We make small handling parts for assembly machines and sell them through dealers to machine builders.
Dealers ask for a very small two-jaw parallel air gripper that picks short steel pins, ready to run with fingers and air fittings.

1. Both jaws move in step to a common centre, 2 mm each under load.
2. At 6 bar the closing forces of both jaws add up to 36 N. It grips pins of 2.5 to 3.5 mm diameter and holds a 0.18 kg workpiece at rest.
3. At rest, each jaw bears 30 N along its travel at the gripping point or, separately, 1 N m from a sideways push there.
4. It closes within 50 ms.
5. It runs on filtered air at 4 to 8 bar from the machine's 5/2 valve. The grip may go when the air goes.
6. Without air fittings it is at most 40 mm from rear mounting face to fingertips, 38 mm wide with the jaws open and 17 mm thick. With fingers and fittings it weighs at most 65 g.
7. It mounts from behind on two M2.5 screws 16 mm apart, with 4 x 2 mm centring sleeves, or by two M2.5 threads 16 mm apart on either broad face.
8. Air enters through M3 ports: from one narrow side for 3 mm tube, reaching no more than 35 mm from the centreline, or from behind at two points 5.4 mm right and up, and 5.4 mm left and down, from the centre, as seen from the fingers.
9. Users can add 3 x 22 mm inductive switches that report "open" and "gripped", with adjustable switching points.
10. It works indoors, clean and dry. Users change fingers with hand tools.
11. We expect 1,000 a year, at a works cost of no more than 140 euros each.

**Design reasoning**

**What 36 N at the jaws asks of the air**

Each jaw must press with 18 N, at a point well ahead of its guide. That overhang loads the guide and costs force in friction. I plan for half the force to be lost, so the drive must offer about 36 N per jaw, 72 N in all.

At 0.6 MPa a direct drive needs 120 mm² on the rod side. With a 4 mm rod that is a 13 mm bore, which leaves 0.25 mm of wall beside the M2.5 mounting threads at 16 mm pitch. A force ratio of 1.6 brings the piston's pull down to 45 N and the bore to 10.6 mm; I take 11 mm. The rod side then has 82.5 mm² and gives 49.5 N; the full face has 95 mm² and gives 57 N for opening.

A return spring would take force from the grip, and the valve already offers two lines. So the piston is double-acting.

**Turning one piston stroke into two jaw strokes**

Two opposed cylinders, one per jaw, would each need about 60 mm², or 8.7 mm bore. Side by side with 1.5 mm walls they take 22 mm of length. A 7 mm guide and 11 mm fingers bring that to the 40 mm limit, with no room for the gear that keeps the jaws in step.

A wedge on the rod is simpler. At 1.6 to 1 its faces lie 32 degrees from the piston's axis, and at a friction of 0.15 it passes on only 73%. A lever loses about 6% at its 2 mm pin and 11% at its sliding tips.

I choose two bell cranks, with arms of 4.4 mm to the rod and 2.75 mm to the jaw. The arms stand at right angles and swing 23 degrees either side of their middle, so the ratio stays 1.6 throughout. Both inner tips share one groove at the rod's end, which keeps the jaws in step. The groove runs all round, so the piston needs no angular position.

The piston, not the fingers, ends the stroke. It travels 3.44 mm, which moves each jaw 2.15 mm; the extra 0.15 mm takes up play.

**A guide that survives the overhang**

The notch lies 12.1 mm ahead of the rails, and the lever pushes about 3.7 mm behind them. Miniature rolling guides would waste less force, but bought guides would use up much of the 140 euros. I use flat sliding rails, 9.3 mm long, on both flanks of each jaw.

With a 3 mm pin gripped, the rails bear near their ends, about 8.5 mm apart. For a grip G and a drive D at friction 0.15, D = G + 0.3 x (12.1G + 3.7D) / 8.5, so the guide passes on 61%. The lever pin passes 94% and the lever's tips 89%, and I allow 10% for the seals. That leaves 39.6 x 0.61 x 0.94 x 0.89 x 0.9, or about 18.2 N per jaw. The full 18 N needs a friction of 0.15 or less, so grease matters. A 5 mm rod would leave 75.4 mm² and only 16.6 N per jaw, and would need a friction of 0.13 or less. Grease alone is no safe answer to that, so the rod is 4 mm thick.

The worst static case is the open jaw, with 7.35 mm of rail engaged. An outward 30 N acts 16 mm from the lever's tip and makes 480 N mm. Spread as a triangle over 2.2 mm of lip width, the peak is 480 x 6 / (2.2 x 7.35²), or 24 MPa. The 1 N m sideways moment puts about 100 N on a lip, or 12 MPa.

Case-hardened 16MnCr5 jaws run on a hard-anodised 7075-T6 head. A steel head would add about 11 g to the 59 g total and break the 65 g limit. Milling and coating scatter by more than the 0.010 to 0.020 mm of play I want, so each pair of jaws is ground to its own coated head and stays with it.

**Levers and pins in a 15 mm thick head**

At 8 bar a lever sees 38 N from the rod and up to 61 N at the jaw, so 72 N at the pin. Over 2 x 3.3 mm that is 11 MPa. The levers are milled from pre-hardened 450 HB plate, which saves a heat treatment and its distortion.

The pins are stock 2 x 12 mm dowels. Each is pressed into the lower cheek and held in the upper one by retaining compound, because pressing through both would ask for two closely matched holes.

**Housing, cover and air paths**

The 6061-T6 housing is milled and anodised, bore included. A blind bore makes the floor the piston's rear stop and saves an end cap. A turned phosphor-bronze cover guides the rod, carries two O-rings and centres housing and head on each other. A 2 mm dowel sets their angle.

The piston is 10.7 mm across, so only its seal touches the 11 mm bore. It is stainless steel 420, with a hardened and ground rod. The rod's end tapers to 3.6 mm to pass its seal. With the jaws fully closed on nothing, that leaves each lever about 2 x 0.2 mm to bear on as they start to open; gripping loads the rod screw's 4.2 mm flange instead. A small turned screw closes the lever groove.

Air enters through 1 mm drillings. A 50 ms stroke means 69 mm/s at the piston, and 82.5 / 0.785 x 69 gives 7.3 m/s in the drilling. Each side port is linked to a rear port; plugs close the rear pair. Long M3 elbows clear the housing and turn the 3 mm tubes along the gripper.

**Fingers and the pins they hold**

A 90 degree notch, 1.4 mm deep, centres the pin. At 2 mm of travel its root stands 1.6 mm from the centre, so the smallest pin is 2.3 mm. Pins up to 3.9 mm still touch the flanks. The open gap is 4.4 mm.

The C45 fingers fit over a tang on each jaw and come off with one M2.5 screw.

**Switches that can be added later**

Each narrow side has two 3 mm seats between a rib on the head and a clear polycarbonate holder. A rubber pad presses the switches into the holder, whose feet always stand on the head. The leads run out to the rear.

The targets are two M1.6 screw heads on one jaw. Each squeezes a rubber spacer, which allows about 0.9 mm of setting for "open" and 1.2 mm for "gripped".

At 2,000 holders a year a simple two-plate mould is reasonable. The metal pieces stay with milling and turning, without dedicated tools.

**Order of assembly and service**

1. Press in the brass stop pin, which keeps each jaw on its own side, and insert the dowel.
2. Slide in the greased jaws.
3. Lower each lever into its jaw and pin it.
4. Fit the piston with cover and seals, then the rod screw from the front, between the open jaws.
5. Add the housing, body screws and plugs.
6. Fit targets, pads, holders, fingers and elbows.

Fingers, switches and elbows come off without opening the cylinder.

**Check against the brief**

- Jaws in step, 2 mm each: 2.15 mm free travel; loaded travel and centring to be tested.
- 36 N closing: 2 x 18.2, or 36.4 N, worked out at a friction of 0.15. Not shown: the 1% in hand hangs on that friction and on the 10% allowed for the seals. Both are to be measured before release, and if they come out higher, the bore must grow. To be tested; this is the tightest target.
- Pins of 2.5 to 3.5 mm: met, 2.3 to 3.9 mm.
- 0.18 kg at rest: needs 1.8 N; two faces at 18 N and a friction of 0.1 give 3.6 N. Met on paper for a load centred at the notches.
- 30 N and 1 N m: 24 and 12 MPa on the rails; to be tested.
- 50 ms: to be tested.
- 4 to 8 bar: parts sized for 8 bar; grip at 4 bar to be tested.
- Size: met, 36.1 long, 34.4 wide over the finger screws and 15 mm thick.
- Mass: about 59 g, to be weighed.
- Mounts and ports: sizes met, and the elbows reach 30.8 mm; the strength of the side mounting threads is to be tested, and a 5.3 mm gasket at the rear ports still lacks a full seat.
- Switches: seats and adjustment provided on the side away from the elbows; switching to be tested.
- Clean, dry use and finger change: met; the guide has no wiper, so dust would reach it.
- Cost: not costed; the works cost at 1,000 a year must be worked out against the 140 euros before release. Sliding guides, pre-hardened levers and stock pins serve it.

These weak spots stay open. The rear ports leave 0.4 mm of wall and a narrow land for a gasket. One of 5.3 mm, like the elbows', overhangs the edge; to seat it, housing and head must grow to about 16.5 mm thick, still within 17 mm. Holder holes and body-screw drillings break into the side mounting threads, though the gripper's own screws stop short of them. Jaws cannot be swapped between heads. The elbow that points backwards stands about 3 mm behind the mounting face, so a wide plate needs it swivelled. Switches 22 mm long stand about 4 mm behind that face too, and the elbows block the switch seats on their own side. A plate that reaches more than 11.8 mm from the centreline needs notches for the switches; whether buyers can live with that is still to be asked.

design.py (build123d, millimetres) builds the pieces and their assembly, and ends with product, the parts list, where each made piece names the folder of its shop programs. Its other words: bodies: what moves as one, the first standing still; joins: how the copies of a body hold; joints: a tree, each at 0 in the pose drawn; holds_by: the pair that keeps a setting, or hand, or load; stops: copies that meet at the end of a range; loops: pins that close a linkage; springs: their two ends; order: each copy with the way it comes from, and how far; show: about six seconds of the product at work; stands: false if it is held, hung or bolted down; mounted: what a wall, door or bench holds; along: threaded on before the wire is fixed; part_of: the larger machine; carries: the load of its use; yearly: how many are made in a year; spec: the ratings, loads, sizes and flows of such a product; drives: what moves each axis; tools: tool points with their payload.

FILE: design.py
"""The jaws travel along x, the piston along y, and the fingers point to -y. Housing and head meet
at y = 0, and heights count from the mid-plane. The jaws stand open."""
from collections import namedtuple
from math import asin, cos, degrees, pi, radians, sin, sqrt, tan

from build123d import *


# A tapped hole: thread, its length, the depth of the core drill and the angle of its point
Tapped = namedtuple("Tapped", "d pitch length drilled point", defaults=[140])
# A broached hexagon socket: key size, its depth and that of the pilot drill
Socket = namedtuple("Socket", "key depth drilled")
SIDES = (1, -1)
EDGE = 0.2
LEAD_IN = 0.3
REAM_STOCK = 0.1

# Stroke and air
STROKE = 2  # of each jaw, at its notch and under load
OVERTRAVEL = 0.15  # takes up the play of levers and guides
TRAVEL = STROKE + OVERTRAVEL
LEVER_RATIO = 1.6
PISTON_STROKE = LEVER_RATIO * TRAVEL
BORE_D = 11
ROD_D = 4
BAR, BAR_MOST = 6, 8
RUNNING_PLAY = 0.03
SLIP_PLAY = 0.04  # of pilots and tangs
HEAD_COAT = 0.025  # hard anodising, which narrows the head's ways by so much
MATCHED_PLAY, MATCH_TOLERANCE = 0.015, 0.005  # each pair of jaws is ground to its own coated head
GUIDE_PLAY = HEAD_COAT + MATCHED_PLAY

# O-rings, squeezed 15%
CORD = 1
GLAND_W, GLAND_DEPTH = 1.3, 0.85

# Cylinder housing
HOUSING_W, HOUSING_T, HOUSING_L = 21.4, 14.6, 11.5
HOUSING_CORNER = 0.5
BORE_DEPTH = 10
SEAT_D, SEAT_DEPTH = 11.5, 3.6  # takes the cover, and lets the piston seal pass the ports
RAMP = 30  # lead-in for the seals
MOUNT_X = 8
REAR_MOUNTS = [(MOUNT_X, 0), (-MOUNT_X, 0)]
REAR_THREAD = Tapped(2.5, 0.45, 5.1, 5.9)
SLEEVE_D, SLEEVE_DEPTH = 4, 1.1  # H7 seats for 4 x 2 centring sleeves
BODY_SCREW_Z = 4.8
BODY_SCREWS = [(MOUNT_X, -BODY_SCREW_Z), (-MOUNT_X, BODY_SCREW_Z)]
BODY_HOLE_D, COUNTERBORE_D, COUNTERBORE_DEPTH = 2.2, 4.1, 6.4  # for ISO 4762 M2 x 8, depth
DOWEL_AT = (MOUNT_X, BODY_SCREW_Z)  # clocks the head on the housing
DOWEL_D, DOWEL_L, DOWEL_SLIP_D = 2, 4, 2.07  # ISO 2338 m6, shut in between two blind holes
DOWEL_REAMED, DOWEL_DRILLED = 2.2, 2.8

# Air ports, M3 x 0.5
OPEN_PORT, CLOSE_PORT = (8.7, 3.5), (3.3, -1.8)  # y, z
PORT_THREAD = Tapped(3, 0.5, 3.25, 4, 180)  # for a stud 2.5 long or a plug, depth
ORIFICE_D = 1
ORIFICES = [(9.3, 3.1), (2.9, -1.8)]  # y, z
ORIFICE_DEPTH = 6.8
LINK, LINK_DEPTH = (8.1, 3.9), 5.5  # joins the two opening ports below the rear plug's tip
PLUG_X, PLUG_Z = 5.4, 5.4
REAR_PORTS = [(PLUG_X, PLUG_Z), (-PLUG_X, -PLUG_Z)]  # open, close
PLUG_L = 3
PLUG_THREAD = Tapped(3, 0.5, 3.75, 4.5)
GALLERY_D, GALLERY_DEPTH = 1.5, 9.2  # from the rear closing port to the rod's side
WINDOW_D, WINDOW_W = 7, 1  # a slot from the bore to the gallery
WINDOW_AT, WINDOW_Y = (-2.65, -2.65), 3.5  # x and z of its centre, y of its rear flank

# Guide head
HEAD_W, HEAD_T, HEAD_L = 22.5, 15, 13.1
NOSE_W, NOSE_T, NOSE_FROM = 22.1, 14.5, 7.4
HEAD_CORNER = 0.25
AXIS_Z = HEAD_T / 2
SIDE_MOUNT_Y = -4.8
SIDE_THREAD = Tapped(2.5, 0.45, 3.7, 4.4)
BODY_THREAD = Tapped(2, 0.4, 3.5, 4.1)  # the screw's tip stays 0.65 short of the side mount
GUIDE_W, GUIDE_FLOOR = 9.4, -6.3
KEEL_WAY_W = 7.2  # the guide's narrow part behind the grooves
GROOVE_Y, GROOVE_W, GROOVE_SPAN = -10.7, 1.5, 11.8
PIVOT_X, PIVOT_Y, PIVOT_TOP = 5.1, -4.3, 7
PIVOT_D, PIVOT_L = 2, 12  # a stock p6 dowel, length
PRESS = 0.01  # of the pin in the lower cheek
PIVOT_SLIP_D = 2.03  # in the upper cheek, where retaining compound on the pin's last 3 mm fills the gap
KNOCK_OUT_D = 1.6  # under each pivot pin; the step to it is the pin's stop
DIMPLE_D, DIMPLE_Y, DIMPLE_ANGLE = 2.6, -4.5, 90
STOP_D, STOP_SINK_D, STOP_L, STOP_TOP = 1.4, 2.1, 2, 6.85
STOP_PIP_D, STOP_EDGE = 0.7, 0.1
KNURL_D = STOP_D + 0.1  # over the stop pin's knurl
ROD_WAY_D = 6.8  # leaves room to hold a lever by its flat faces while it is pinned
POCKET_L, POCKET_W, POCKET_R = 17.2, 3.8, 1.3  # for the levers
FUNNEL_DEPTH = 1.8  # the pocket's lead-in, which ends below the cover's seat

# Seats for 3 mm inductive switches, between each rib of the head and its holder
SENSOR_D, SENSOR_X, SENSOR_Z = 3, 13.3, 1.75
SENSOR_SLACK = 0.1  # between a switch and the rib, so that the holder always stands on its feet
# A pad of 65 Shore A in each rib presses the switches into the holder's troughs
PAD_L, PAD_W, PAD_T, PAD_R = 3.6, 5.4, 2, 1.1
PAD_SQUEEZE, PAD_ROOM = 0.5, 0.2  # under a switch, and all round it to bulge into
PAD_X, PAD_Y = SENSOR_X - SENSOR_D / 2 + PAD_SQUEEZE - PAD_T, GUIDE_FLOOR / 2
RIB_X, RIB_W = 13, 7
HOLDER_T, HOLDER_H, HOLDER_REAR, HOLDER_FRONT = 4.8, 14.6, -0.1, -9.6
HOLDER_CORNER, HOLDER_BEVEL, DRAFT = 1.6, 1.1, 1
CHANNEL_W, CHANNEL_DEPTH, CHANNEL_CORNER = 7.4, 2.8, 0.5
GAP_W, GAP_CORNER = 7.9, 0.6  # between the holder's legs, where the target screws run
HOLDER_SCREW_Y, HOLDER_SCREW_Z = -4.8, 5.6
HOLDER_HOLE_D, HOLDER_NOTCH_W, HOLDER_GRIP = 1.8, 3.4, 3.4  # for ISO 7045 M1.6, tightened to 0.03 N m
HOLDER_THREAD = Tapped(1.6, 0.35, 2.4, 3.1)

# Cylinder cover
FLANGE_D, FLANGE_T, SPIGOT_L = 12.8, 1.3, 2.5
FLANGE_SEAT = FLANGE_T + 0.02  # the body screws close housing on head, not on the flange
COVER_GLAND_Z, ROD_GLAND_Z = 0.5, 0

# Piston, measured from the face of its rear boss
PISTON_D, PISTON_T = 10.7, 3.1  # the cover guides the rod, and only the seal touches the bore
BOSS_D, REAR_BOSS = 8, 0.4
PISTON_Y = BORE_DEPTH - PISTON_STROKE
SHOULDER_Z = PISTON_Y - SPIGOT_L
SEAL_Z = REAR_BOSS + PISTON_T / 2
PISTON_SOCKET = Socket(2, 1.6, 1.9)  # holds the piston while the rod screw is tightened
ROD_THREAD = Tapped(1.6, 0.35, 4.2, 4.9)

# Levers: bell cranks
JAW_ARM, LEVER_T, HUB_R = 2.75, 3.7, 1.8
ROD_ARM = LEVER_RATIO * JAW_ARM
JAW_TIP_R, ROD_TIP_R = 1.3, 1.1
JAW_WAIST_R, ROD_WAIST_R = 0.85, 1.6
JAW_TIP_REACH, ROD_TIP_REACH = 1.2, 0.5  # from a tip's centre to its flat end
FORK_D, FORK_X = 2.5, -5  # the inner tip straddles the rod screw's neck
LEVER_BORE_D = PIVOT_D + RUNNING_PLAY
SWING = degrees(asin(TRAVEL / 2 / JAW_ARM))
JAW_SLOT_W, NECK_L = 2 * JAW_TIP_R + RUNNING_PLAY, 2 * ROD_TIP_R + RUNNING_PLAY

# Rod screw: its shoulder seats on the rod's end, and the levers' tips lie between that end and its flange
ROD_END_Y = PIVOT_Y - PISTON_STROKE / 2 + NECK_L / 2
PISTON_L = PISTON_Y - ROD_END_Y
NECK_D, ROD_SCREW_L, UNDERCUT_D, UNDERCUT_L = 2.1, 3.5, 1.15, 1.1
ROD_FLANGE_D, ROD_FLANGE_T, ROD_HEAD_D, ROD_HEAD_H = 4.2, 0.8, 3, 1.9
ROD_END_D = ROD_D - 2 * EDGE  # passes the rod seal; both faces end just beyond the levers' tips, so that their edges clear the waists at the stops
ROD_SCREW_SOCKET = Socket(1.5, 1, 1.15)

# Base jaws, measured from the outer end and the finger's seat
JAW_X, SEAT_Y = 12.3, -13.6
JAW_L = 9.3
JAW_W, JAW_H = GUIDE_W - 0.3, GUIDE_FLOOR - SEAT_Y - 0.1
KEEL_W = KEEL_WAY_W - GUIDE_PLAY
JAW_RELIEF = 0.8  # clears the rod screw
RAIL_Y, RAIL_W, RAIL_SPAN = GROOVE_Y - SEAT_Y, GROOVE_W - GUIDE_PLAY, GROOVE_SPAN - 0.2
RUN_IN_L, RUN_IN_ANGLE = 0.4, 15  # at both ends of each rail's flanks, so that no edge bears on the guide
JAW_SLOT_X, JAW_SLOT_DEPTH = PIVOT_X + TRAVEL / 2 - JAW_X, 3
JAW_SLOT_MOUTH = 0.25  # chamfers that clear the lever's waist
TANG_L, TANG_W, TANG_H, TANG_R = 5, 7, 4.5, 1.6
FINGER_SCREW_Y = -2
FINGER_THREAD = Tapped(2.5, 0.45, TANG_L, TANG_L)

# Target screws set the switching points: the upper reports open, the lower gripped. Each has a locking
# patch and squeezes a rubber spacer, which is cut shorter or doubled for settings beyond its give.
SWITCH_Y = -8.2
SWITCH_THREAD = Tapped(1.6, 0.35, 5.6, 6.3)  # through into the lever's slot
RECESS_DEPTH, RECESS_R = 1.4, 1.6  # in the keel's end, under the upper spacer
SWITCH_RELIEF = 0.4
SPACER_D = 2.8
LONG_SPACER_L, SHORT_SPACER_L = 2.6, 2  # as set
LONG_SPACER_FREE, SHORT_SPACER_FREE = 3.2, 2.4
SPACER_SQUEEZE = (0.08, 0.45)  # least and most

# Fingers, measured from the gripping face and the seat
FINGER_X = 2.2
FINGER_W, FINGER_L, FINGER_T = 12.5, 11, 12.2
FINGER_HEEL, FINGER_TIP = 4.7, 1.3
NOTCH_Y, NOTCH_DEPTH = -9.2, 1.4
FINGER_HOLE_D = 2.7  # for ISO 4762 M2.5
SOCKET_L, SOCKET_DEPTH, SOCKET_R = TANG_L + 0.2, TANG_H + 0.2, 1.4
SOCKET_X = JAW_X - FINGER_X - SOCKET_L / 2

# Long push-in elbows for 3 mm tube: heights above the port's face, then lengths along the arm
GASKET_D, GASKET_T = 5.3, 0.9
STUD_L = 2.5
STEM_D, HEX_AF, HEX_D, HEX_FROM, HEX_TO = 5.3, 5.5, 6.05, 2.1, 12.6
COLLAR_L, BEND_Z, BEND_D, WEB_T, WEB_INSET = 1.2, 16.6, 4.4, 1.2, 0.1
MARK_D, MARK_DEPTH, MARKS = 0.4, 0.1, [(2.5, 1), (-2.2, -2.33)]  # ejector marks on the web
SWIVEL_D, SWIVEL_L, WAY_D = 3.4, 3, 1.4
BARREL_D, BARREL_FROM, BARREL_TAPER, BARREL_TO = 6, 1.9, 6.2, 8
BAND_D, BAND_TO = 5.7, 9.1
RING_W, RING_H, RING_FROM, RING_TO = 7, 6, 9.6, 10.9
RING_NOTCH = (1.8, 0.8, 0.8)
TUBE_D, SHANK_D = 3.1, 3.8
BARB_D, BARB_FROM, SKIRT_D, SKIRT_PRESS, SKIRT_FROM, TUBE_STOP = 4.4, 7.4, 5, 0.02, 6.4, 2.8
ELBOWS = [(OPEN_PORT, 171, 30, 25), (CLOSE_PORT, -6, 0, -8)]  # port; turn of arm, hexagon and ring


def facing(way, *points):
    """Places on a face that looks the given way."""
    return Locations(*[Plane(point, z_dir=way).location for point in points])


def section_at(y):
    """The x-z plane at y; it extrudes toward the fingers."""
    return Plane.XZ.offset(-y)


def sink(d, angle=90, down=0):
    """A countersink or drill point at each current place."""
    with Locations((0, 0, -down)):
        Cone(0, d / 2, d / 2 / tan(radians(angle / 2)), align=(Align.CENTER, Align.CENTER, Align.MAX), mode=Mode.SUBTRACT)


def ramp(wide, narrow, angle, down=0):
    """A lead-in at each current place, at an angle to the bore."""
    with Locations((0, 0, -down)):
        Cone(narrow / 2, wide / 2, (wide - narrow) / 2 / tan(radians(angle)), align=(Align.CENTER, Align.CENTER, Align.MAX), mode=Mode.SUBTRACT)


def drill(d, depth, point=180):
    """A blind hole at each current place."""
    Cylinder(d / 2, depth, align=(Align.CENTER, Align.CENTER, Align.MAX), mode=Mode.SUBTRACT)
    if point < 180:
        sink(d, point, depth)


def tap(thread):
    """A tapped hole at each current place."""
    drill(thread.d - thread.pitch, thread.drilled, thread.point)
    drill(thread.d, thread.length)


def hex_socket(z, across_flats, depth):
    with BuildSketch(Plane.XY.offset(z)) as socket:
        RegularPolygon(across_flats / 2, 6, major_radius=False)
    extrude(socket.sketch, -depth, mode=Mode.SUBTRACT)


def broach(socket, z):
    """A hexagon socket in the face at z that looks down."""
    with facing((0, 0, -1), (0, 0, z)):
        drill(socket.key, socket.drilled, 140)
    hex_socket(z + socket.depth, socket.key, socket.depth)


def half_section(*points):
    """A sketch through (diameter, z) corners, to revolve about z."""
    with BuildSketch(Plane.XZ) as sketch:
        with BuildLine():
            Polyline(*[(d / 2, z) for d, z in points], close=True)
        make_face()
    return sketch.sketch


def ring_groove(inner_d, outer_d, z, width):
    revolve(half_section((inner_d, z), (outer_d, z), (outer_d, z + width), (inner_d, z + width)), Axis.Z, mode=Mode.SUBTRACT)


def make_cylinder_housing():
    with BuildPart() as housing:
        with BuildSketch(section_at(HOUSING_L)) as outline:
            Rectangle(HOUSING_W, HOUSING_T)
            chamfer(outline.vertices(), HOUSING_CORNER)
        extrude(amount=HOUSING_L)
        chamfer(housing.edges().filter_by(Plane.XZ), EDGE)
        with facing((0, -1, 0), (0, 0, 0)):
            drill(BORE_D, BORE_DEPTH)
            drill(SEAT_D, SEAT_DEPTH)
            ramp(SEAT_D + 2 * EDGE, SEAT_D, RAMP)
            ramp(SEAT_D, BORE_D, RAMP, SEAT_DEPTH)
        with facing((0, -1, 0), (DOWEL_AT[0], 0, DOWEL_AT[1])):
            drill(DOWEL_SLIP_D, DOWEL_REAMED)
            drill(DOWEL_D - REAM_STOCK, DOWEL_DRILLED, 140)
            sink(DOWEL_D + 2 * EDGE)
        with facing((0, 1, 0), *[(x, HOUSING_L, z) for x, z in REAR_MOUNTS]):
            drill(SLEEVE_D, SLEEVE_DEPTH)
            tap(REAR_THREAD)
        with facing((0, 1, 0), *[(x, HOUSING_L, z) for x, z in BODY_SCREWS]):
            drill(COUNTERBORE_D, COUNTERBORE_DEPTH)
            drill(BODY_HOLE_D, HOUSING_L)
        with facing((0, 1, 0), *[(x, HOUSING_L, z) for x, z in REAR_PORTS]):
            tap(PLUG_THREAD)
        with facing((0, 1, 0), (-PLUG_X, HOUSING_L, -PLUG_Z)):
            drill(GALLERY_D, GALLERY_DEPTH, 140)
        with facing((0, 1, 0), (WINDOW_AT[0], WINDOW_Y, WINDOW_AT[1])):
            drill(WINDOW_D, WINDOW_W)
        with facing((1, 0, 0), *[(HOUSING_W / 2, y, z) for y, z in (OPEN_PORT, CLOSE_PORT)]):
            tap(PORT_THREAD)
        with facing((1, 0, 0), *[(HOUSING_W / 2, y, z) for y, z in ORIFICES]):
            drill(ORIFICE_D, ORIFICE_DEPTH)
        with facing((1, 0, 0), (HOUSING_W / 2, *LINK)):
            drill(ORIFICE_D, LINK_DEPTH)
    return housing.part


def pad_pocket():
    with BuildSketch() as pocket, Locations((PAD_Y, 0)):
        RectangleRounded(PAD_L + 2 * PAD_ROOM, PAD_W + 2 * PAD_ROOM, PAD_R + PAD_ROOM)
    return pocket.sketch


def make_guide_head():
    with BuildPart() as head:
        for width, height, y, length in ((HEAD_W, HEAD_T, 0, NOSE_FROM), (NOSE_W, NOSE_T, -NOSE_FROM, HEAD_L - NOSE_FROM)):
            with BuildSketch(section_at(y)) as outline:
                Rectangle(width, height)
                chamfer(outline.vertices(), HEAD_CORNER)
            extrude(amount=length)
        chamfer(head.edges().group_by(Axis.Y)[0], EDGE)
        # Ribs with the sensors' troughs
        with BuildSketch(section_at(0)):
            Rectangle(2 * RIB_X, RIB_W)
            with GridLocations(2 * (SENSOR_X - SENSOR_SLACK), 2 * SENSOR_Z, 2, 2):
                Circle(SENSOR_D / 2, mode=Mode.SUBTRACT)
        extrude(amount=-GUIDE_FLOOR)
        # Flat guide
        with BuildSketch(Plane.YZ):
            with Locations((GUIDE_FLOOR, 0)):
                Rectangle(HEAD_L, KEEL_WAY_W, align=(Align.MAX, Align.CENTER))
            with Locations((GROOVE_Y, 0)):
                Rectangle(HEAD_L, GUIDE_W, align=(Align.MAX, Align.CENTER))
                Rectangle(GROOVE_W, GROOVE_SPAN)
            with Locations((GROOVE_Y + (GROOVE_W + LEAD_IN) / 2, 0)):
                Trapezoid(KEEL_WAY_W + 2 * LEAD_IN, LEAD_IN, 45, rotation=-90)
        extrude(amount=RIB_X, both=True, mode=Mode.SUBTRACT)
        # Lead-ins of the grooves, and pockets for the switch pads
        for side in SIDES:
            flank = Plane((0, 0, 0), (0, 1, 0), (side, 0, 0))
            for x, flare in ((NOSE_W / 2 - LEAD_IN, 0), (NOSE_W / 2, 2 * LEAD_IN)):
                with BuildSketch(flank.offset(x)), Locations((GROOVE_Y, 0)):
                    Rectangle(GROOVE_W + flare, GROOVE_SPAN + flare)
            loft(mode=Mode.SUBTRACT)
            extrude(flank.offset(PAD_X) * pad_pocket(), RIB_X - PAD_X, mode=Mode.SUBTRACT)
        # Room for the levers, the rod and the cover's flange
        with BuildSketch(section_at(0)):
            RectangleRounded(POCKET_L, POCKET_W, POCKET_R)
            Circle(ROD_WAY_D / 2)
        extrude(amount=-GUIDE_FLOOR, mode=Mode.SUBTRACT)
        flare = FUNNEL_DEPTH * tan(radians(RAMP))
        with BuildSketch(section_at(0)):
            RectangleRounded(POCKET_L + 2 * flare, POCKET_W + 2 * flare, POCKET_R + flare)
        extrude(amount=FUNNEL_DEPTH + LEAD_IN, taper=RAMP, mode=Mode.SUBTRACT)
        with facing((0, 1, 0), (0, 0, 0)):
            drill(FLANGE_D, FLANGE_SEAT)
            ramp(FLANGE_D + 2 * EDGE, FLANGE_D, 45)
        with facing((0, 1, 0), *[(x, 0, z) for x, z in BODY_SCREWS]):
            tap(BODY_THREAD)
        with facing((0, 1, 0), (DOWEL_AT[0], 0, DOWEL_AT[1])):
            drill(DOWEL_D, DOWEL_REAMED)
            drill(DOWEL_D - REAM_STOCK, DOWEL_DRILLED, 140)
            sink(DOWEL_D + 2 * EDGE)
        with facing((0, 0, 1), *[(side * PIVOT_X, PIVOT_Y, HEAD_T / 2) for side in SIDES]):
            drill(KNOCK_OUT_D, HEAD_T)
            drill(PIVOT_D, HEAD_T / 2 - PIVOT_TOP + PIVOT_L)
            drill(PIVOT_SLIP_D, HEAD_T / 2)
        with facing((0, 0, 1), *[(side * PIVOT_X, DIMPLE_Y, HEAD_T / 2) for side in SIDES]):
            sink(DIMPLE_D, DIMPLE_ANGLE)
        for side in SIDES:
            with facing((0, 0, side), *[(x, SIDE_MOUNT_Y, side * HEAD_T / 2) for x in (MOUNT_X, -MOUNT_X)]):
                tap(SIDE_THREAD)
            with facing((side, 0, 0), *[(side * HEAD_W / 2, HOLDER_SCREW_Y, z) for z in (HOLDER_SCREW_Z, -HOLDER_SCREW_Z)]):
                tap(HOLDER_THREAD)
        with facing((0, 0, 1), (0, GROOVE_Y, NOSE_T / 2)):
            drill(STOP_D, STOP_L)
            sink(STOP_SINK_D)
    return head.part


def make_piston():
    rod_d, front = ROD_D - RUNNING_PLAY, REAR_BOSS + PISTON_T
    with BuildPart() as piston:
        revolve(half_section(
            (0, 0), (BOSS_D, 0), (BOSS_D, REAR_BOSS),
            (PISTON_D - 2 * EDGE, REAR_BOSS), (PISTON_D, REAR_BOSS + EDGE), (PISTON_D, front - EDGE), (PISTON_D - 2 * EDGE, front),
            (BOSS_D, front), (BOSS_D, SHOULDER_Z), (rod_d, SHOULDER_Z),
            (rod_d, PISTON_L - (rod_d - ROD_END_D) / 2 / tan(radians(RAMP))), (ROD_END_D, PISTON_L), (0, PISTON_L)), Axis.Z)
        ring_groove(BORE_D - 2 * GLAND_DEPTH, BORE_D, SEAL_Z - GLAND_W / 2, GLAND_W)
        with facing((0, 0, 1), (0, 0, PISTON_L)):
            tap(ROD_THREAD)
        broach(PISTON_SOCKET, 0)
    return piston.part


def make_rod_screw():
    """The origin is the middle of its shoulder, and the thread points up."""
    d, flange, top = ROD_THREAD.d, -NECK_L - ROD_FLANGE_T, -NECK_L - ROD_HEAD_H
    with BuildPart() as screw:
        revolve(half_section(
            (0, top), (ROD_HEAD_D - 2 * EDGE, top), (ROD_HEAD_D, top + EDGE), (ROD_HEAD_D, flange),
            (ROD_FLANGE_D - 2 * EDGE, flange), (ROD_FLANGE_D, flange + EDGE), (ROD_FLANGE_D, -NECK_L), (NECK_D, -NECK_L), (NECK_D, 0),
            (d, 0), (d, ROD_SCREW_L - LEAD_IN), (d - 2 * LEAD_IN, ROD_SCREW_L), (0, ROD_SCREW_L)), Axis.Z)
        ring_groove(UNDERCUT_D, NECK_D, 0, UNDERCUT_L)
        broach(ROD_SCREW_SOCKET, top)
    return screw.part


def make_cylinder_cover():
    flange_d, spigot_d = FLANGE_D - SLIP_PLAY, SEAT_D - SLIP_PLAY
    with BuildPart() as cover:
        revolve(half_section(
            (ROD_D, EDGE - FLANGE_T), (ROD_D + 2 * EDGE, -FLANGE_T), (flange_d - 2 * LEAD_IN, -FLANGE_T), (flange_d, LEAD_IN - FLANGE_T),
            (flange_d, 0), (spigot_d, 0), (spigot_d, SPIGOT_L - EDGE), (spigot_d - 2 * EDGE, SPIGOT_L),
            (ROD_D + 2 * LEAD_IN, SPIGOT_L), (ROD_D, SPIGOT_L - LEAD_IN)), Axis.Z)
        ring_groove(SEAT_D - 2 * GLAND_DEPTH, SEAT_D, COVER_GLAND_Z, GLAND_W)
        ring_groove(0, ROD_D - RUNNING_PLAY + 2 * GLAND_DEPTH, ROD_GLAND_Z, GLAND_W)
    return cover.part


def lever_outline():
    """Hub and two waisted arms with round tips, along -x to the rod and along -y to the jaw."""
    roots = []
    with BuildSketch() as outline:
        with BuildLine():
            for arm, tip_r, waist_r, reach, turn in ((ROD_ARM, ROD_TIP_R, ROD_WAIST_R, ROD_TIP_REACH, 180),
                                                     (JAW_ARM, JAW_TIP_R, JAW_WAIST_R, JAW_TIP_REACH, 270)):
                along = ((HUB_R + waist_r) ** 2 - (tip_r + waist_r) ** 2 + arm ** 2) / (2 * arm)
                tip, ends = Vector(arm, 0).rotate(Axis.Z, turn), []
                for side in (-1, 1):
                    waist = Vector(along, side * sqrt((HUB_R + waist_r) ** 2 - along ** 2)).rotate(Axis.Z, turn)
                    on_tip = tip + (waist - tip).normalized() * tip_r
                    roots.append(waist.normalized() * HUB_R)
                    ends.append(tip + Vector(reach, side * sqrt(tip_r ** 2 - reach ** 2)).rotate(Axis.Z, turn))
                    RadiusArc(roots[-1], on_tip, -side * waist_r)
                    RadiusArc(on_tip, ends[-1], side * tip_r)
                Line(*ends)
            RadiusArc(roots[1], roots[2], -HUB_R)
            ThreePointArc(roots[3], (HUB_R, 0), roots[0])
        make_face()
    return outline.sketch


def make_lever():
    with BuildPart() as lever:
        extrude(lever_outline(), LEVER_T / 2, both=True)
        Hole(LEVER_BORE_D / 2)
        for side in SIDES:
            with facing((0, 0, side), (0, 0, side * LEVER_T / 2)):
                sink(PIVOT_D + 2 * EDGE)
        with facing((0, 1, 0), (FORK_X, HUB_R, 0)):
            drill(FORK_D, 2 * HUB_R)
    return lever.part


def jaw_plan(width, lead_in=LEAD_IN):
    """The keel or the rails as seen from the finger, with a lead-in at each corner."""
    with BuildSketch() as plan:
        Rectangle(JAW_L, width, align=(Align.MAX, Align.CENTER))
        chamfer(plan.vertices(), lead_in)
    return plan.sketch


def make_base_jaw():
    rail_front, rail_back, drop = RAIL_Y - RAIL_W / 2, RAIL_Y + RAIL_W / 2, RUN_IN_L * tan(radians(RUN_IN_ANGLE))
    with BuildPart() as jaw:
        with BuildSketch():
            Polygon((0, rail_back - drop), (-RUN_IN_L, rail_back), (RUN_IN_L - JAW_L, rail_back), (-JAW_L, rail_back - drop),
                    (-JAW_L, rail_front + drop), (RUN_IN_L - JAW_L, rail_front), (-RUN_IN_L, rail_front), (0, rail_front + drop), align=None)
        extrude(amount=RAIL_SPAN, both=True)
        extrude(section_at(JAW_H) * jaw_plan(RAIL_SPAN), JAW_H, mode=Mode.INTERSECT)
        extrude(section_at(JAW_H) * jaw_plan(KEEL_W), JAW_H)
        Box(JAW_L, RAIL_Y, JAW_W, align=(Align.MAX, Align.MIN, Align.CENTER))
        with BuildSketch(), Locations((-JAW_L, JAW_H)):
            RegularPolygon(JAW_RELIEF, 4)
        extrude(amount=KEEL_W, both=True, mode=Mode.SUBTRACT)
        with BuildSketch(section_at(0)):
            RectangleRounded(TANG_L, TANG_W - SLIP_PLAY, TANG_R, align=(Align.MAX, Align.CENTER))
        extrude(amount=TANG_H)
        chamfer(jaw.edges().group_by(Axis.Y)[0], LEAD_IN)
        with Locations((JAW_SLOT_X, JAW_H)):
            Box(JAW_SLOT_W, 2 * JAW_SLOT_DEPTH, RAIL_SPAN, mode=Mode.SUBTRACT)
        chamfer(jaw.edges().filter_by(Axis.Z).group_by(Axis.Y)[-1].sort_by(Axis.X)[1:3], JAW_SLOT_MOUTH)
        with BuildSketch(Plane.YZ):
            with Locations((JAW_H, 0)):
                Rectangle(2 * SWITCH_RELIEF, RAIL_SPAN)
            with Locations((rail_back, 0)):
                RectangleRounded(JAW_H, KEEL_W, RECESS_R, align=(Align.MIN, Align.MAX))
        extrude(amount=-RECESS_DEPTH, mode=Mode.SUBTRACT)
        with facing((1, 0, 0), (0, FINGER_SCREW_Y, 0)):
            drill(FINGER_THREAD.d, FINGER_THREAD.length)
        with facing((1, 0, 0), *[(0, SWITCH_Y - SEAT_Y, z) for z in (SENSOR_Z, -SENSOR_Z)]):
            tap(SWITCH_THREAD)
    return jaw.part


def finger_outline():
    with BuildSketch() as outline:
        Polygon((0, 0), (0, -FINGER_L), (FINGER_TIP, -FINGER_L), (FINGER_W, -FINGER_HEEL), (FINGER_W, 0), align=None)
    return outline.sketch


def make_finger():
    with BuildPart() as finger:
        extrude(finger_outline(), FINGER_T / 2, both=True)
        with BuildSketch():
            with Locations((0, NOTCH_Y)):
                RegularPolygon(NOTCH_DEPTH, 4)
        extrude(amount=FINGER_T, both=True, mode=Mode.SUBTRACT)
        # Socket for the jaw's tang
        with BuildSketch(section_at(0)):
            with Locations((SOCKET_X, 0)):
                RectangleRounded(SOCKET_L, TANG_W, SOCKET_R)
        extrude(amount=SOCKET_DEPTH, mode=Mode.SUBTRACT)
        chamfer(finger.faces().sort_by(Axis.Y)[-1].inner_wires()[0].edges(), EDGE)
        with facing((1, 0, 0), (FINGER_W, FINGER_SCREW_Y, 0)):
            drill(FINGER_HOLE_D, FINGER_W - SOCKET_X)
    return finger.part


def holder_hollows(run_out=1):
    """What is open toward the head: the channel with its troughs, the target screws' window and the screw holes."""
    top = CHANNEL_W / 2 - CHANNEL_DEPTH * tan(radians(DRAFT))
    with BuildPart() as hollows:
        with BuildSketch(Plane.YZ):
            with Locations((GUIDE_FLOOR, 0)):
                RectangleRounded(GUIDE_FLOOR - HOLDER_FRONT + GAP_CORNER + run_out, GAP_W, GAP_CORNER, align=(Align.MAX, Align.CENTER))
        extrude(amount=HOLDER_T, taper=DRAFT)
        with BuildSketch(section_at(HOLDER_REAR + run_out)) as channel:
            Polygon((0, -CHANNEL_W / 2), (CHANNEL_DEPTH, -top), (CHANNEL_DEPTH, top), (0, CHANNEL_W / 2), align=None)
            fillet(channel.vertices().group_by(Axis.X)[-1], CHANNEL_CORNER)
            with Locations(*[(SENSOR_X - HEAD_W / 2, z) for z in (SENSOR_Z, -SENSOR_Z)]):
                Circle(SENSOR_D / 2)
        extrude(amount=HOLDER_REAR + run_out - HOLDER_FRONT)
        with BuildSketch(Plane.YZ):
            with Locations((HOLDER_SCREW_Y, HOLDER_SCREW_Z), (HOLDER_SCREW_Y, -HOLDER_SCREW_Z)):
                Circle(HOLDER_HOLE_D / 2)
        extrude(amount=HOLDER_GRIP)
    return hollows.part


def make_sensor_holder():
    with BuildPart() as holder:
        with BuildSketch(Plane.YZ) as outline:
            with Locations((HOLDER_REAR, 0)):
                Rectangle(HOLDER_REAR - HOLDER_FRONT, HOLDER_H, align=(Align.MAX, Align.CENTER))
            fillet(outline.vertices().group_by(Axis.X)[0], HOLDER_CORNER)
        extrude(amount=HOLDER_T, taper=DRAFT)
        chamfer(holder.faces().sort_by(Axis.X)[-1].edges().sort_by(Axis.Y)[:-1], HOLDER_BEVEL)
        with BuildSketch(Plane.YZ.offset(HOLDER_GRIP)):
            for side in SIDES:
                SlotCenterPoint((HOLDER_SCREW_Y, side * HOLDER_H / 2), (HOLDER_SCREW_Y, side * HOLDER_SCREW_Z), HOLDER_NOTCH_W)
        extrude(amount=HOLDER_T, mode=Mode.SUBTRACT)
        add(holder_hollows(), mode=Mode.SUBTRACT)
    return holder.part


def make_switch_pad():
    with BuildPart() as pad:
        with BuildSketch():
            RectangleRounded(PAD_W, PAD_L, PAD_R)
        extrude(amount=PAD_T)
    return pad.part


def make_dowel():
    """ISO 2338."""
    with BuildPart() as pin:
        Cylinder(DOWEL_D / 2, DOWEL_L, align=(Align.CENTER, Align.CENTER, Align.MIN))
        chamfer(pin.edges().filter_by(GeomType.CIRCLE), EDGE)
    return pin.part


def make_pivot_pin(lead=0.35, lead_angle=15, crown_d=1.2, crown=0.25):
    d = PIVOT_D + PRESS
    with BuildPart() as pin:
        revolve(half_section(
            (0, 0), (d - 2 * lead * tan(radians(lead_angle)), 0), (d, lead), (d, PIVOT_L - crown), (crown_d, PIVOT_L), (0, PIVOT_L)), Axis.Z)
        fillet(pin.edges().filter_by(GeomType.CIRCLE).sort_by(Axis.Z)[-2], 2 * crown)
    return pin.part


def make_stop_pin():
    # Reaches into the guide's groove and keeps each jaw on its own side
    with BuildPart() as pin:
        revolve(half_section(
            (0, 0), (KNURL_D - 2 * EDGE, 0), (KNURL_D, EDGE), (KNURL_D, STOP_L - STOP_EDGE), (KNURL_D - 2 * STOP_EDGE, STOP_L), (0, STOP_L)), Axis.Z)
        with facing((0, 0, 1), (0, 0, STOP_L)):
            sink(STOP_PIP_D)
    return pin.part


def make_spacer(length):
    with BuildPart() as spacer:
        Cylinder(SPACER_D / 2, length)
        Hole(SWITCH_THREAD.d / 2)
    return spacer.part


def make_long_spacer():
    return make_spacer(LONG_SPACER_FREE)


def make_short_spacer():
    return make_spacer(SHORT_SPACER_FREE)


def make_cap_screw(d, length, head_d, key):
    """ISO 4762."""
    with BuildPart() as screw:
        revolve(half_section((0, -length), (0.8 * d, -length), (d, 0.1 * d - length), (d, 0), (head_d, 0), (head_d, d), (0, d)), Axis.Z)
        fillet(screw.edges().filter_by(GeomType.CIRCLE).sort_by(Axis.Z)[-1], d / 5)
        hex_socket(d, key, 0.55 * d)
    return screw.part


def make_pan_screw(length, d=1.6, head_d=3.2, head_h=1.3, recess=(1.6, 0.4, 0.8)):
    """ISO 7045."""
    with BuildPart() as screw:
        revolve(half_section((0, -length), (0.8 * d, -length), (d, 0.1 * d - length), (d, 0), (head_d, 0), (head_d, head_h), (0, head_h)), Axis.Z)
        fillet(screw.edges().filter_by(GeomType.CIRCLE).sort_by(Axis.Z)[-1], head_h / 2)
        with Locations((0, 0, head_h)):
            for turn in (0, 90):
                Box(*recess, rotation=(0, 0, turn), align=(Align.CENTER, Align.CENTER, Align.MAX), mode=Mode.SUBTRACT)
    return screw.part


def make_port_plug():
    """ISO 4026."""
    with BuildPart() as plug:
        Cylinder(PLUG_THREAD.d / 2, PLUG_L, align=(Align.CENTER, Align.CENTER, Align.MAX))
        chamfer(plug.edges().filter_by(GeomType.CIRCLE), LEAD_IN)
        hex_socket(0, PLUG_THREAD.d / 2, 1.2)
    return plug.part


def make_o_ring(gland_d):
    """As it sits in a gland of this outer diameter."""
    with BuildPart() as ring:
        Torus((gland_d - GLAND_DEPTH) / 2, CORD / 2)
    return ring.part


def make_elbow_stem():
    stud_d = PORT_THREAD.d
    with BuildPart() as stem:
        revolve(half_section(
            (WAY_D, -STUD_L), (stud_d - 2 * LEAD_IN, -STUD_L), (stud_d, LEAD_IN - STUD_L), (stud_d, GASKET_T),
            (STEM_D, GASKET_T), (STEM_D, HEX_FROM), (HEX_D, HEX_FROM + EDGE), (HEX_D, HEX_TO - LEAD_IN), (STEM_D, HEX_TO),
            (SWIVEL_D, HEX_TO), (SWIVEL_D, HEX_TO - SWIVEL_L), (WAY_D, HEX_TO - SWIVEL_L)), Axis.Z)
        with BuildSketch():
            RegularPolygon(HEX_AF / 2, 6, major_radius=False)
        extrude(amount=HEX_TO, both=True, mode=Mode.INTERSECT)
    return stem.part


def make_elbow_gasket():
    with BuildPart() as gasket:
        Cylinder(GASKET_D / 2, GASKET_T, align=(Align.CENTER, Align.CENTER, Align.MIN))
        fillet(gasket.edges().filter_by(GeomType.CIRCLE), EDGE)
        Hole(PORT_THREAD.d / 2)
    return gasket.part


def make_elbow_body():
    """The origin is the bend's middle; the tube enters down z, and the stem lies toward -x."""
    leg = BEND_Z - HEX_TO
    with BuildPart() as elbow:
        revolve(half_section(
            (0, 0), (BEND_D, 0), (BEND_D, BARREL_FROM - LEAD_IN), (BARREL_D, BARREL_FROM),
            (BARREL_D, BARREL_TAPER), (BAND_D, BARREL_TO), (0, BARREL_TO)), Axis.Z)
        with BuildSketch():
            Circle(BEND_D / 2)
            split(bisect_by=Plane.YZ)
        revolve(axis=Axis.Y, revolution_arc=90)
        for d, start, length in ((BEND_D, 0, leg), (STEM_D, leg - COLLAR_L, COLLAR_L), (SWIVEL_D, leg, SWIVEL_L)):
            with BuildSketch(Plane.YZ.offset(-start)):
                Circle(d / 2)
            extrude(amount=-length)
        # Web round the bend, and gusset inside it
        with BuildSketch(Plane.XZ) as web:
            back, out = WEB_INSET - STEM_D / 2, BARREL_D / 2 - WEB_INSET
            Polygon((COLLAR_L - leg - EDGE, back), (out, back), (out, -back), (COLLAR_L - leg - EDGE, -back), align=None)
            fillet(web.vertices().group_by(Axis.X)[-1].sort_by(Axis.Y)[0], STEM_D / 2)
        extrude(amount=WEB_T / 2, both=True)
        for side in SIDES:
            with facing((0, side, 0), *[(x, side * WEB_T / 2, z) for x, z in MARKS]):
                drill(MARK_D, MARK_DEPTH)
        with Locations((0, 0, BARREL_TO)):
            drill(SKIRT_D, BARREL_TO - SKIRT_FROM)
            drill(TUBE_D, BARREL_TO - TUBE_STOP)
            drill(WAY_D + 2 * EDGE, BARREL_TO + WAY_D / 2 + EDGE)
        with facing((-1, 0, 0), (-leg - SWIVEL_L, 0, 0)):
            drill(WAY_D, leg + SWIVEL_L)
    return elbow.part


def make_elbow_band():
    with BuildPart() as band:
        revolve(half_section(
            (SHANK_D, BARREL_TO), (BARB_D, BARREL_TO), (BARB_D, SKIRT_FROM), (SKIRT_D + SKIRT_PRESS, SKIRT_FROM), (SKIRT_D + SKIRT_PRESS, BARREL_TO),
            (BAND_D, BARREL_TO), (BAND_D, BAND_TO - EDGE), (BAND_D - 2 * EDGE, BAND_TO), (SHANK_D, BAND_TO)), Axis.Z)
    return band.part


def make_release_ring():
    with BuildPart() as ring:
        with BuildSketch(Plane.XY.offset(RING_FROM)):
            Ellipse(RING_W / 2, RING_H / 2)
        extrude(amount=RING_TO - RING_FROM)
        fillet(ring.edges().group_by(Axis.Z)[-1], LEAD_IN)
        with Locations((0, RING_H / 2, RING_FROM), (0, -RING_H / 2, RING_FROM)):
            Box(*RING_NOTCH, align=(Align.CENTER, Align.CENTER, Align.MIN), mode=Mode.SUBTRACT)
        revolve(half_section((0, BARB_FROM), (BARB_D, BARB_FROM), (BARB_D, BARREL_TO), (SHANK_D, BARREL_TO), (SHANK_D, RING_FROM), (0, RING_FROM)), Axis.Z)
        with Locations((0, 0, RING_TO)):
            drill(TUBE_D, RING_TO)
            sink(TUBE_D + 2 * EDGE)
    return ring.part


def on_axis(y, way, x=0, z=0):
    """A round piece at y, with its own z along +y (way 1) or -y (way -1)."""
    return Location((x, y, AXIS_Z + z), (-90 * way, 0, 0))


def on_side(side, x, y, z=0, turn=(0, 0, 0)):
    """A place on the right (side 1), or the same turned half round the piston's axis (side -1)."""
    return Location((0, 0, AXIS_Z), (0, 90 - 90 * side, 0)) * Location((x, y, z), turn)


def on_port(port, turn):
    return Plane((HOUSING_W / 2, port[0], AXIS_Z + port[1]), (0, cos(radians(turn)), sin(radians(turn))), (1, 0, 0)).location


def on_bend(port, turn):
    return Plane((HOUSING_W / 2 + BEND_Z, port[0], AXIS_Z + port[1]), (1, 0, 0), (0, cos(radians(turn)), sin(radians(turn)))).location

OUTWARD = (0, 90, 0)

if __name__ == "__main__":
    lever, jaw, finger, holder = make_lever(), make_base_jaw(), make_finger(), make_sensor_holder()
    pivot_pin, plug, pad = make_pivot_pin(), make_port_plug(), make_switch_pad()
    body_screw, finger_screw, pan_screw = make_cap_screw(2, 8, 3.8, 1.5), make_cap_screw(2.5, 6, 4.5, 2), make_pan_screw(5)
    stem, gasket, elbow, band, ring = make_elbow_stem(), make_elbow_gasket(), make_elbow_body(), make_elbow_band(), make_release_ring()
    assembly = Compound(children=[
        Location((0, 0, AXIS_Z)) * make_cylinder_housing(),  # Cylinder housing-1
        Location((0, 0, AXIS_Z)) * make_guide_head(),  # Guide head-1
        on_axis(0, 1) * make_cylinder_cover(),  # Cylinder cover-1
        on_axis(PISTON_Y, -1) * make_piston(),  # Piston-1
        on_axis(ROD_END_Y, 1) * make_rod_screw(),  # Rod screw-1
        on_axis(PISTON_Y - SEAL_Z, 1) * make_o_ring(BORE_D),  # Piston seal-1
        on_axis(ROD_GLAND_Z + GLAND_W / 2, 1) * make_o_ring(ROD_D - RUNNING_PLAY + 2 * GLAND_DEPTH),  # Rod seal-1
        on_axis(COVER_GLAND_Z + GLAND_W / 2, 1) * make_o_ring(SEAT_D),  # Cover seal-1
        *[on_side(side, PIVOT_X, PIVOT_Y, turn=(0, 0, SWING)) * lever for side in SIDES],  # Lever
        *[Location((side * PIVOT_X, PIVOT_Y, AXIS_Z + PIVOT_TOP - PIVOT_L)) * pivot_pin for side in SIDES],  # Pivot pin
        *[on_side(side, JAW_X, SEAT_Y) * jaw for side in SIDES],  # Base jaw
        *[on_side(side, FINGER_X, SEAT_Y) * finger for side in SIDES],  # Finger
        *[on_side(side, FINGER_X + FINGER_W, SEAT_Y + FINGER_SCREW_Y, 0, OUTWARD) * finger_screw for side in SIDES],  # Finger screw
        Location((0, GROOVE_Y, AXIS_Z + STOP_TOP - STOP_L)) * make_stop_pin(),  # Stop pin-1
        on_axis(-DOWEL_L / 2, 1, *DOWEL_AT) * make_dowel(),  # Dowel-1
        *[on_axis(HOUSING_L - COUNTERBORE_DEPTH, 1, *at) * body_screw for at in BODY_SCREWS],  # Body screw
        *[on_axis(HOUSING_L, 1, *at) * plug for at in REAR_PORTS],  # Port plug
        *[on_side(side, PAD_X, PAD_Y, 0, OUTWARD) * pad for side in SIDES],  # Switch pad
        *[on_side(side, HEAD_W / 2, 0) * holder for side in SIDES],  # Sensor holder
        *[on_side(side, HEAD_W / 2 + HOLDER_GRIP, HOLDER_SCREW_Y, up * HOLDER_SCREW_Z, OUTWARD) * pan_screw for side in SIDES for up in SIDES],  # Holder screw
        on_side(-1, JAW_X + LONG_SPACER_L / 2, SWITCH_Y, SENSOR_Z, OUTWARD) * make_long_spacer(),  # Long spacer-1
        on_side(-1, JAW_X - RECESS_DEPTH + SHORT_SPACER_L / 2, SWITCH_Y, -SENSOR_Z, OUTWARD) * make_short_spacer(),  # Short spacer-1
        on_side(-1, JAW_X + LONG_SPACER_L, SWITCH_Y, SENSOR_Z, OUTWARD) * pan_screw,  # Long target screw-1
        on_side(-1, JAW_X - RECESS_DEPTH + SHORT_SPACER_L, SWITCH_Y, -SENSOR_Z, OUTWARD) * make_pan_screw(4),  # Short target screw-1
        *[on_port(port, hexagon) * stem for port, _, hexagon, _ in ELBOWS],  # Elbow stem
        *[on_port(port, 0) * gasket for port, *_ in ELBOWS],  # Elbow gasket
        *[on_bend(port, arm) * elbow for port, arm, *_ in ELBOWS],  # Elbow body
        *[on_bend(port, arm) * band for port, arm, *_ in ELBOWS],  # Elbow band
        *[on_bend(port, arm) * Rot(0, 0, oval) * ring for port, arm, _, oval in ELBOWS],  # Release ring
    ])

ELBOW = "Festo QSMLL-M3-3 long push-in elbow fitting, M3 for 3 mm tube, 10 bar"
ELBOW_PARTS = ("Elbow stem", "Elbow gasket", "Elbow body", "Elbow band", "Release ring")
HANDS = ((1, "right", 1), (-1, "left", 2))
# Each target: what it reports, its pieces, x and z of its seat, and its spacer's length as set and free
TARGETS = (("open", "Short", RECESS_DEPTH - JAW_X, SENSOR_Z, SHORT_SPACER_L, SHORT_SPACER_FREE),
           ("grip", "Long", -JAW_X, -SENSOR_Z, LONG_SPACER_L, LONG_SPACER_FREE))
PATCHED = "with polyamide locking patch"
PISTON_AREA, RING_AREA = pi / 4 * BORE_D ** 2, pi / 4 * (BORE_D ** 2 - ROD_D ** 2)
JAW_FORCE, JAW_MOMENT = 30, 1000
GRIP_AT = [0, SEAT_Y + NOTCH_Y, AXIS_Z]
TUBE_MOUTHS = [list((on_bend(port, arm) * Pos(0, 0, RING_FROM)).position) for port, arm, *_ in ELBOWS]

# Supply: air at 6 bar (4 to 8) from the host machine's 5/2 valve, whose stop circuit dumps it.
# Elbow 1 feeds the piston's back: 57 N out, 42 N opening at the notches (1.6 to 1; seals, pins and greased guides pass on 46%).
# Elbow 2 feeds the rod's side: 49.5 N in, 36 N closing. The grip goes with the air.
# Tubes, switches and centring sleeves are the user's to fit: the gripper has no electrics of its own.
product = {
    "name": "Pneumatic parallel gripper",
    "yearly": 1000,
    "part_of": "pick-and-place unit of an assembly machine",
    "stands": False,
    "mounted": ["Cylinder housing-1"],
    "pieces": {
        "Cylinder housing": {"folder": "cylinder_housing", "material": "aluminium 6061-T6", "finish": "#c8323e anodised aluminium"},
        "Guide head": {"folder": "guide_head", "material": "aluminium 7075-T6", "finish": "#2b2c32 anodised aluminium"},
        "Cylinder cover": {"folder": "cylinder_cover", "material": "phosphor bronze", "finish": "bronze"},
        "Piston": {"folder": "piston", "material": "stainless steel 420", "finish": "stainless steel",
                   "threads": [{"male": False, "d": ROD_THREAD.d, "pitch": ROD_THREAD.pitch, "from": [0, 0, PISTON_L], "to": [0, 0, PISTON_L - ROD_THREAD.length]}]},
        "Rod screw": {"folder": "rod_screw", "material": "wear steel 450 HB", "finish": "steel",
                      "threads": [{"male": True, "d": ROD_THREAD.d, "pitch": ROD_THREAD.pitch, "from": [0, 0, ROD_SCREW_L], "to": [0, 0, UNDERCUT_L]}]},
        "Lever": {"folder": "lever", "material": "wear steel 450 HB", "finish": "steel"},
        "Base jaw": {"folder": "base_jaw", "material": "case-hardening steel 16MnCr5", "finish": "steel"},
        "Finger": {"folder": "finger", "material": "steel C45", "finish": "blackened steel"},
        "Sensor holder": {"folder": "sensor_holder", "material": "PC", "finish": "clear"},
        "Stop pin": {"folder": "stop_pin", "material": "brass C360", "finish": "brass"},
        "Long spacer": {"folder": "long_spacer", "material": "rubber NBR", "finish": "black rubber"},
        "Short spacer": {"folder": "short_spacer", "material": "rubber NBR", "finish": "black rubber"},
        "Switch pad": {"folder": "switch_pad", "material": "rubber NBR", "finish": "black rubber"},
        "Piston seal": {"bought": "ORING 9x1", "material": "rubber NBR", "finish": "black rubber"},
        "Rod seal": {"bought": "ORING 4x1", "material": "rubber NBR", "finish": "black rubber"},
        "Cover seal": {"bought": "ORING 9.5x1", "material": "rubber NBR", "finish": "black rubber"},
        "Dowel": {"bought": "ISO2338 2x4", "finish": "steel"},
        "Pivot pin": {"bought": "dowel pin 2 x 12, p6, hardened to 60 HRC and ground", "material": "bearing steel 100Cr6", "finish": "steel", "grams": 0.3},
        "Body screw": {"bought": "ISO4762 M2x8", "finish": "blackened steel"},
        "Finger screw": {"bought": "ISO4762 M2.5x6", "finish": "stainless steel"},
        "Holder screw": {"bought": f"ISO7045 M1.6x5 {PATCHED}", "finish": "zinc steel"},
        "Long target screw": {"bought": f"ISO7045 M1.6x5 {PATCHED}", "finish": "zinc steel"},
        "Short target screw": {"bought": f"ISO7045 M1.6x4 {PATCHED}", "finish": "zinc steel"},
        "Port plug": {"bought": "ISO4026 M3x3 precoated with anaerobic thread sealant", "finish": "zinc steel"},
        "Elbow stem": {"bought": ELBOW, "material": "brass", "finish": "nickel", "grams": 2.3,
                       "threads": [{"male": True, "d": PORT_THREAD.d, "pitch": PORT_THREAD.pitch, "from": [0, 0, 0], "to": [0, 0, -STUD_L]}]},
        "Elbow gasket": {"bought": ELBOW, "material": "rubber NBR", "finish": "black rubber", "grams": 0.05},
        "Elbow body": {"bought": ELBOW, "material": "PBT", "finish": "black plastic", "grams": 0.35},
        "Elbow band": {"bought": ELBOW, "material": "brass", "finish": "nickel", "grams": 0.2},
        "Release ring": {"bought": ELBOW, "material": "acetal (POM)", "finish": "#1e9be6 plastic", "grams": 0.1},
    },
    "bodies": {
        "frame": ["Cylinder housing-1", "Guide head-1"],
        "piston": ["Piston-1", "Piston seal-1", "Rod screw-1"],
        "right lever": ["Lever-1"],
        "left lever": ["Lever-2"],
        "right jaw": ["Base jaw-1", "Finger-1", "Finger screw-1"],
        "left jaw": ["Base jaw-2", "Finger-2", "Finger screw-2", "Long spacer-1", "Short spacer-1"],
        **{f"{state} target": [f"{length} target screw-1"] for state, length, *_ in TARGETS},
    },
    # Rod, body and finger screws take threadlocker; only their threads join them here
    "joins": [
        *[[pin, "Guide head-1", "press"] for pin in ("Pivot pin-1", "Pivot pin-2", "Stop pin-1")],
        *[[f"Pivot pin-{n}", "Guide head-1", "glue"] for n in (1, 2)],  # retaining compound
        *[[f"Port plug-{n}", "Cylinder housing-1", "glue"] for n in (1, 2)],  # the sealant cures in the thread
        *[[f"Switch pad-{n}", "Guide head-1", "glue"] for n in (1, 2)],  # self-adhesive
        *[[f"Elbow band-{n}", f"Elbow body-{n}", "press"] for n in (1, 2)],
        *[[f"Release ring-{n}", f"Elbow band-{n}", "snap"] for n in (1, 2)],
    ],
    "joints": [
        {"name": "piston", "type": "slide", "on": "frame", "moves": "piston", "at": [0, 0, AXIS_Z], "axis": [0, 1, 0], "range": [0, PISTON_STROKE]},
        *[{"name": f"{hand} lever", "type": "hinge", "on": "frame", "moves": f"{hand} lever",
           "at": [side * PIVOT_X, PIVOT_Y, AXIS_Z], "axis": [0, 0, -side], "range": [0, 2 * SWING]} for side, hand, _ in HANDS],
        *[{"name": f"{hand} jaw", "type": "slide", "on": "frame", "moves": f"{hand} jaw",
           "at": [side * (JAW_X - JAW_L / 2), GROOVE_Y, AXIS_Z], "axis": [-side, 0, 0], "range": [0, TRAVEL]} for side, hand, _ in HANDS],
        *[{"name": f"{state} target", "type": "screw", "on": "left jaw", "moves": f"{state} target",
           "at": [x, SWITCH_Y, AXIS_Z + z], "axis": [1, 0, 0], "pitch": SWITCH_THREAD.pitch,
           "range": [round(360 * (fitted - free * (1 - squeeze)) / SWITCH_THREAD.pitch) for squeeze in SPACER_SQUEEZE],
           "holds_by": [f"{length} spacer-1", f"{length} target screw-1"]} for state, length, x, z, fitted, free in TARGETS],
    ],
    "springs": [{"copy": f"{length} spacer-1", "from": ["left jaw", [x, SWITCH_Y, AXIS_Z + z]], "to": [f"{state} target", [x - fitted, SWITCH_Y, AXIS_Z + z]]}
                for state, length, x, z, fitted, _ in TARGETS],
    "loops": [
        *[{"between": ["piston", f"{hand} lever"], "type": "slot", "along": [1, 0, 0], "axis": [0, 0, 1],
           "at": [side * (PIVOT_X - ROD_ARM * cos(radians(SWING))), PIVOT_Y - PISTON_STROKE / 2, AXIS_Z]} for side, hand, _ in HANDS],
        *[{"between": [f"{hand} jaw", f"{hand} lever"], "type": "slot", "along": [0, 1, 0], "axis": [0, 0, 1],
           "at": [side * (PIVOT_X + TRAVEL / 2), PIVOT_Y - JAW_ARM * cos(radians(SWING)), AXIS_Z]} for side, hand, _ in HANDS],
    ],
    "stops": [
        {"joint": "piston", "at": 0, "between": ["Piston-1", "Cylinder cover-1"]},
        {"joint": "piston", "at": PISTON_STROKE, "between": ["Piston-1", "Cylinder housing-1"]},
    ],
    # The ratings are those of closing, at 6 and 8 bar; opening gives 57 and 76 N
    "drives": [{"joint": "piston", "by": ["Cylinder housing-1", "Piston-1"], "speed": 250, "brake": False,
                "rated": round(RING_AREA * BAR / 10), "peak": round(RING_AREA * BAR_MOST / 10)}],
    "tools": [{"on": "Finger-1", "at": GRIP_AT, "payload_kg": 0.18}],
    "carries": [{"on": [f"Finger-{n}"], "newtons": JAW_FORCE} for *_, n in HANDS],
    "order": [
        {"put": ["Guide head-1"]},
        {"put": ["Stop pin-1"], "from": [0, 0, 1], "travel": 6},
        {"put": ["Dowel-1"], "from": [0, 1, 0], "travel": 6},
        *[{"put": [f"Base jaw-{n}"], "from": [side, 0, 0], "travel": 14} for side, _, n in HANDS],
        # Each lever is held through the open rod way and pinned before the next goes in
        *[step for *_, n in HANDS for step in (
            {"put": [f"Lever-{n}"], "from": [0, 1, 0], "travel": 12},
            {"put": [f"Pivot pin-{n}"], "from": [0, 0, 1], "travel": 16})],
        {"group": "cover", "steps": [
            {"put": ["Cylinder cover-1"]},
            {"put": ["Rod seal-1"], "from": [0, 1, 0], "travel": 6},
            {"put": ["Cover seal-1"], "from": [0, 1, 0], "travel": 6}]},
        {"group": "drive", "steps": [
            {"put": ["Piston-1"]},
            {"put": ["Piston seal-1"], "from": [0, 1, 0], "travel": 6},
            {"put": ["@cover"], "from": [0, -1, 0], "travel": 14}]},
        {"put": ["@drive"], "from": [0, 1, 0], "travel": 14},
        {"put": ["Rod screw-1"], "from": [0, -1, 0], "travel": 20},  # between the open jaws
        {"put": ["Cylinder housing-1"], "from": [0, 1, 0], "travel": 12},
        {"put": ["Body screw-1", "Body screw-2"], "from": [0, 1, 0], "travel": 18},
        {"put": ["Port plug-1", "Port plug-2"], "from": [0, 1, 0], "travel": 6},
        *[{"put": [f"{length} {part}-1"], "from": [-1, 0, 0], "travel": 8} for length in ("Short", "Long") for part in ("spacer", "target screw")],
        *[step for side, _, n in HANDS for step in (
            {"put": [f"Switch pad-{n}"], "from": [side, 0, 0], "travel": 6},
            {"put": [f"Sensor holder-{n}"], "from": [side, 0, 0], "travel": 8},
            {"put": [f"Holder screw-{2 * n - 1}", f"Holder screw-{2 * n}"], "from": [side, 0, 0], "travel": 8},
            {"put": [f"Finger-{n}"], "from": [0, -1, 0], "travel": 14},
            {"put": [f"Finger screw-{n}"], "from": [side, 0, 0], "travel": 10})],
        *[{"put": [f"{part}-{n}" for part in ELBOW_PARTS], "from": [1, 0, 0], "travel": 26} for n in (1, 2)],
    ],
    "show": [
        {"move": {"piston": PISTON_STROKE}, "seconds": 1.5},
        {"move": {"piston": PISTON_STROKE}, "seconds": 0.8},
        {"move": {"piston": 0}, "seconds": 1.5},
        *[{"move": {"piston": at}, "seconds": 0.5} for at in (PISTON_STROKE, 0, PISTON_STROKE, 0)],
    ],
    "spec": {
        "grams": 59,
        "mates": [["Cylinder housing-1", "M2.5"], ["Cylinder housing-1", "M3"], ["Guide head-1", "M2.5"]],
        # The closing force of both jaws together, taken at one of them
        "work": [{"drive": "piston", "by": "fluid", "out": "right jaw", "travel": STROKE, "newtons": 36, "rated": round(RING_AREA * BAR / 10)}],
        "loads": [{"in": "Cylinder housing-1", "bar": BAR_MOST},
                  *[{"on": f"Finger-{n}", "newtons": newtons, "way": way, "at": [side * (FINGER_X + NOTCH_DEPTH), *GRIP_AT[1:]]}
                    for side, _, n in HANDS
                    for newtons, way in ((JAW_FORCE, [side, 0, 0]), (round(JAW_MOMENT / (GROOVE_Y - GRIP_AT[1])), [0, 0, -1]))]],
        "flows": [{"of": "air", "bar": BAR, "bore": 0.8, "in": mouth, "out": [(BOSS_D + BORE_D) / 4, y, AXIS_Z]}
                  for mouth, (y, _) in zip(TUBE_MOUTHS, ORIFICES)],
    },
}
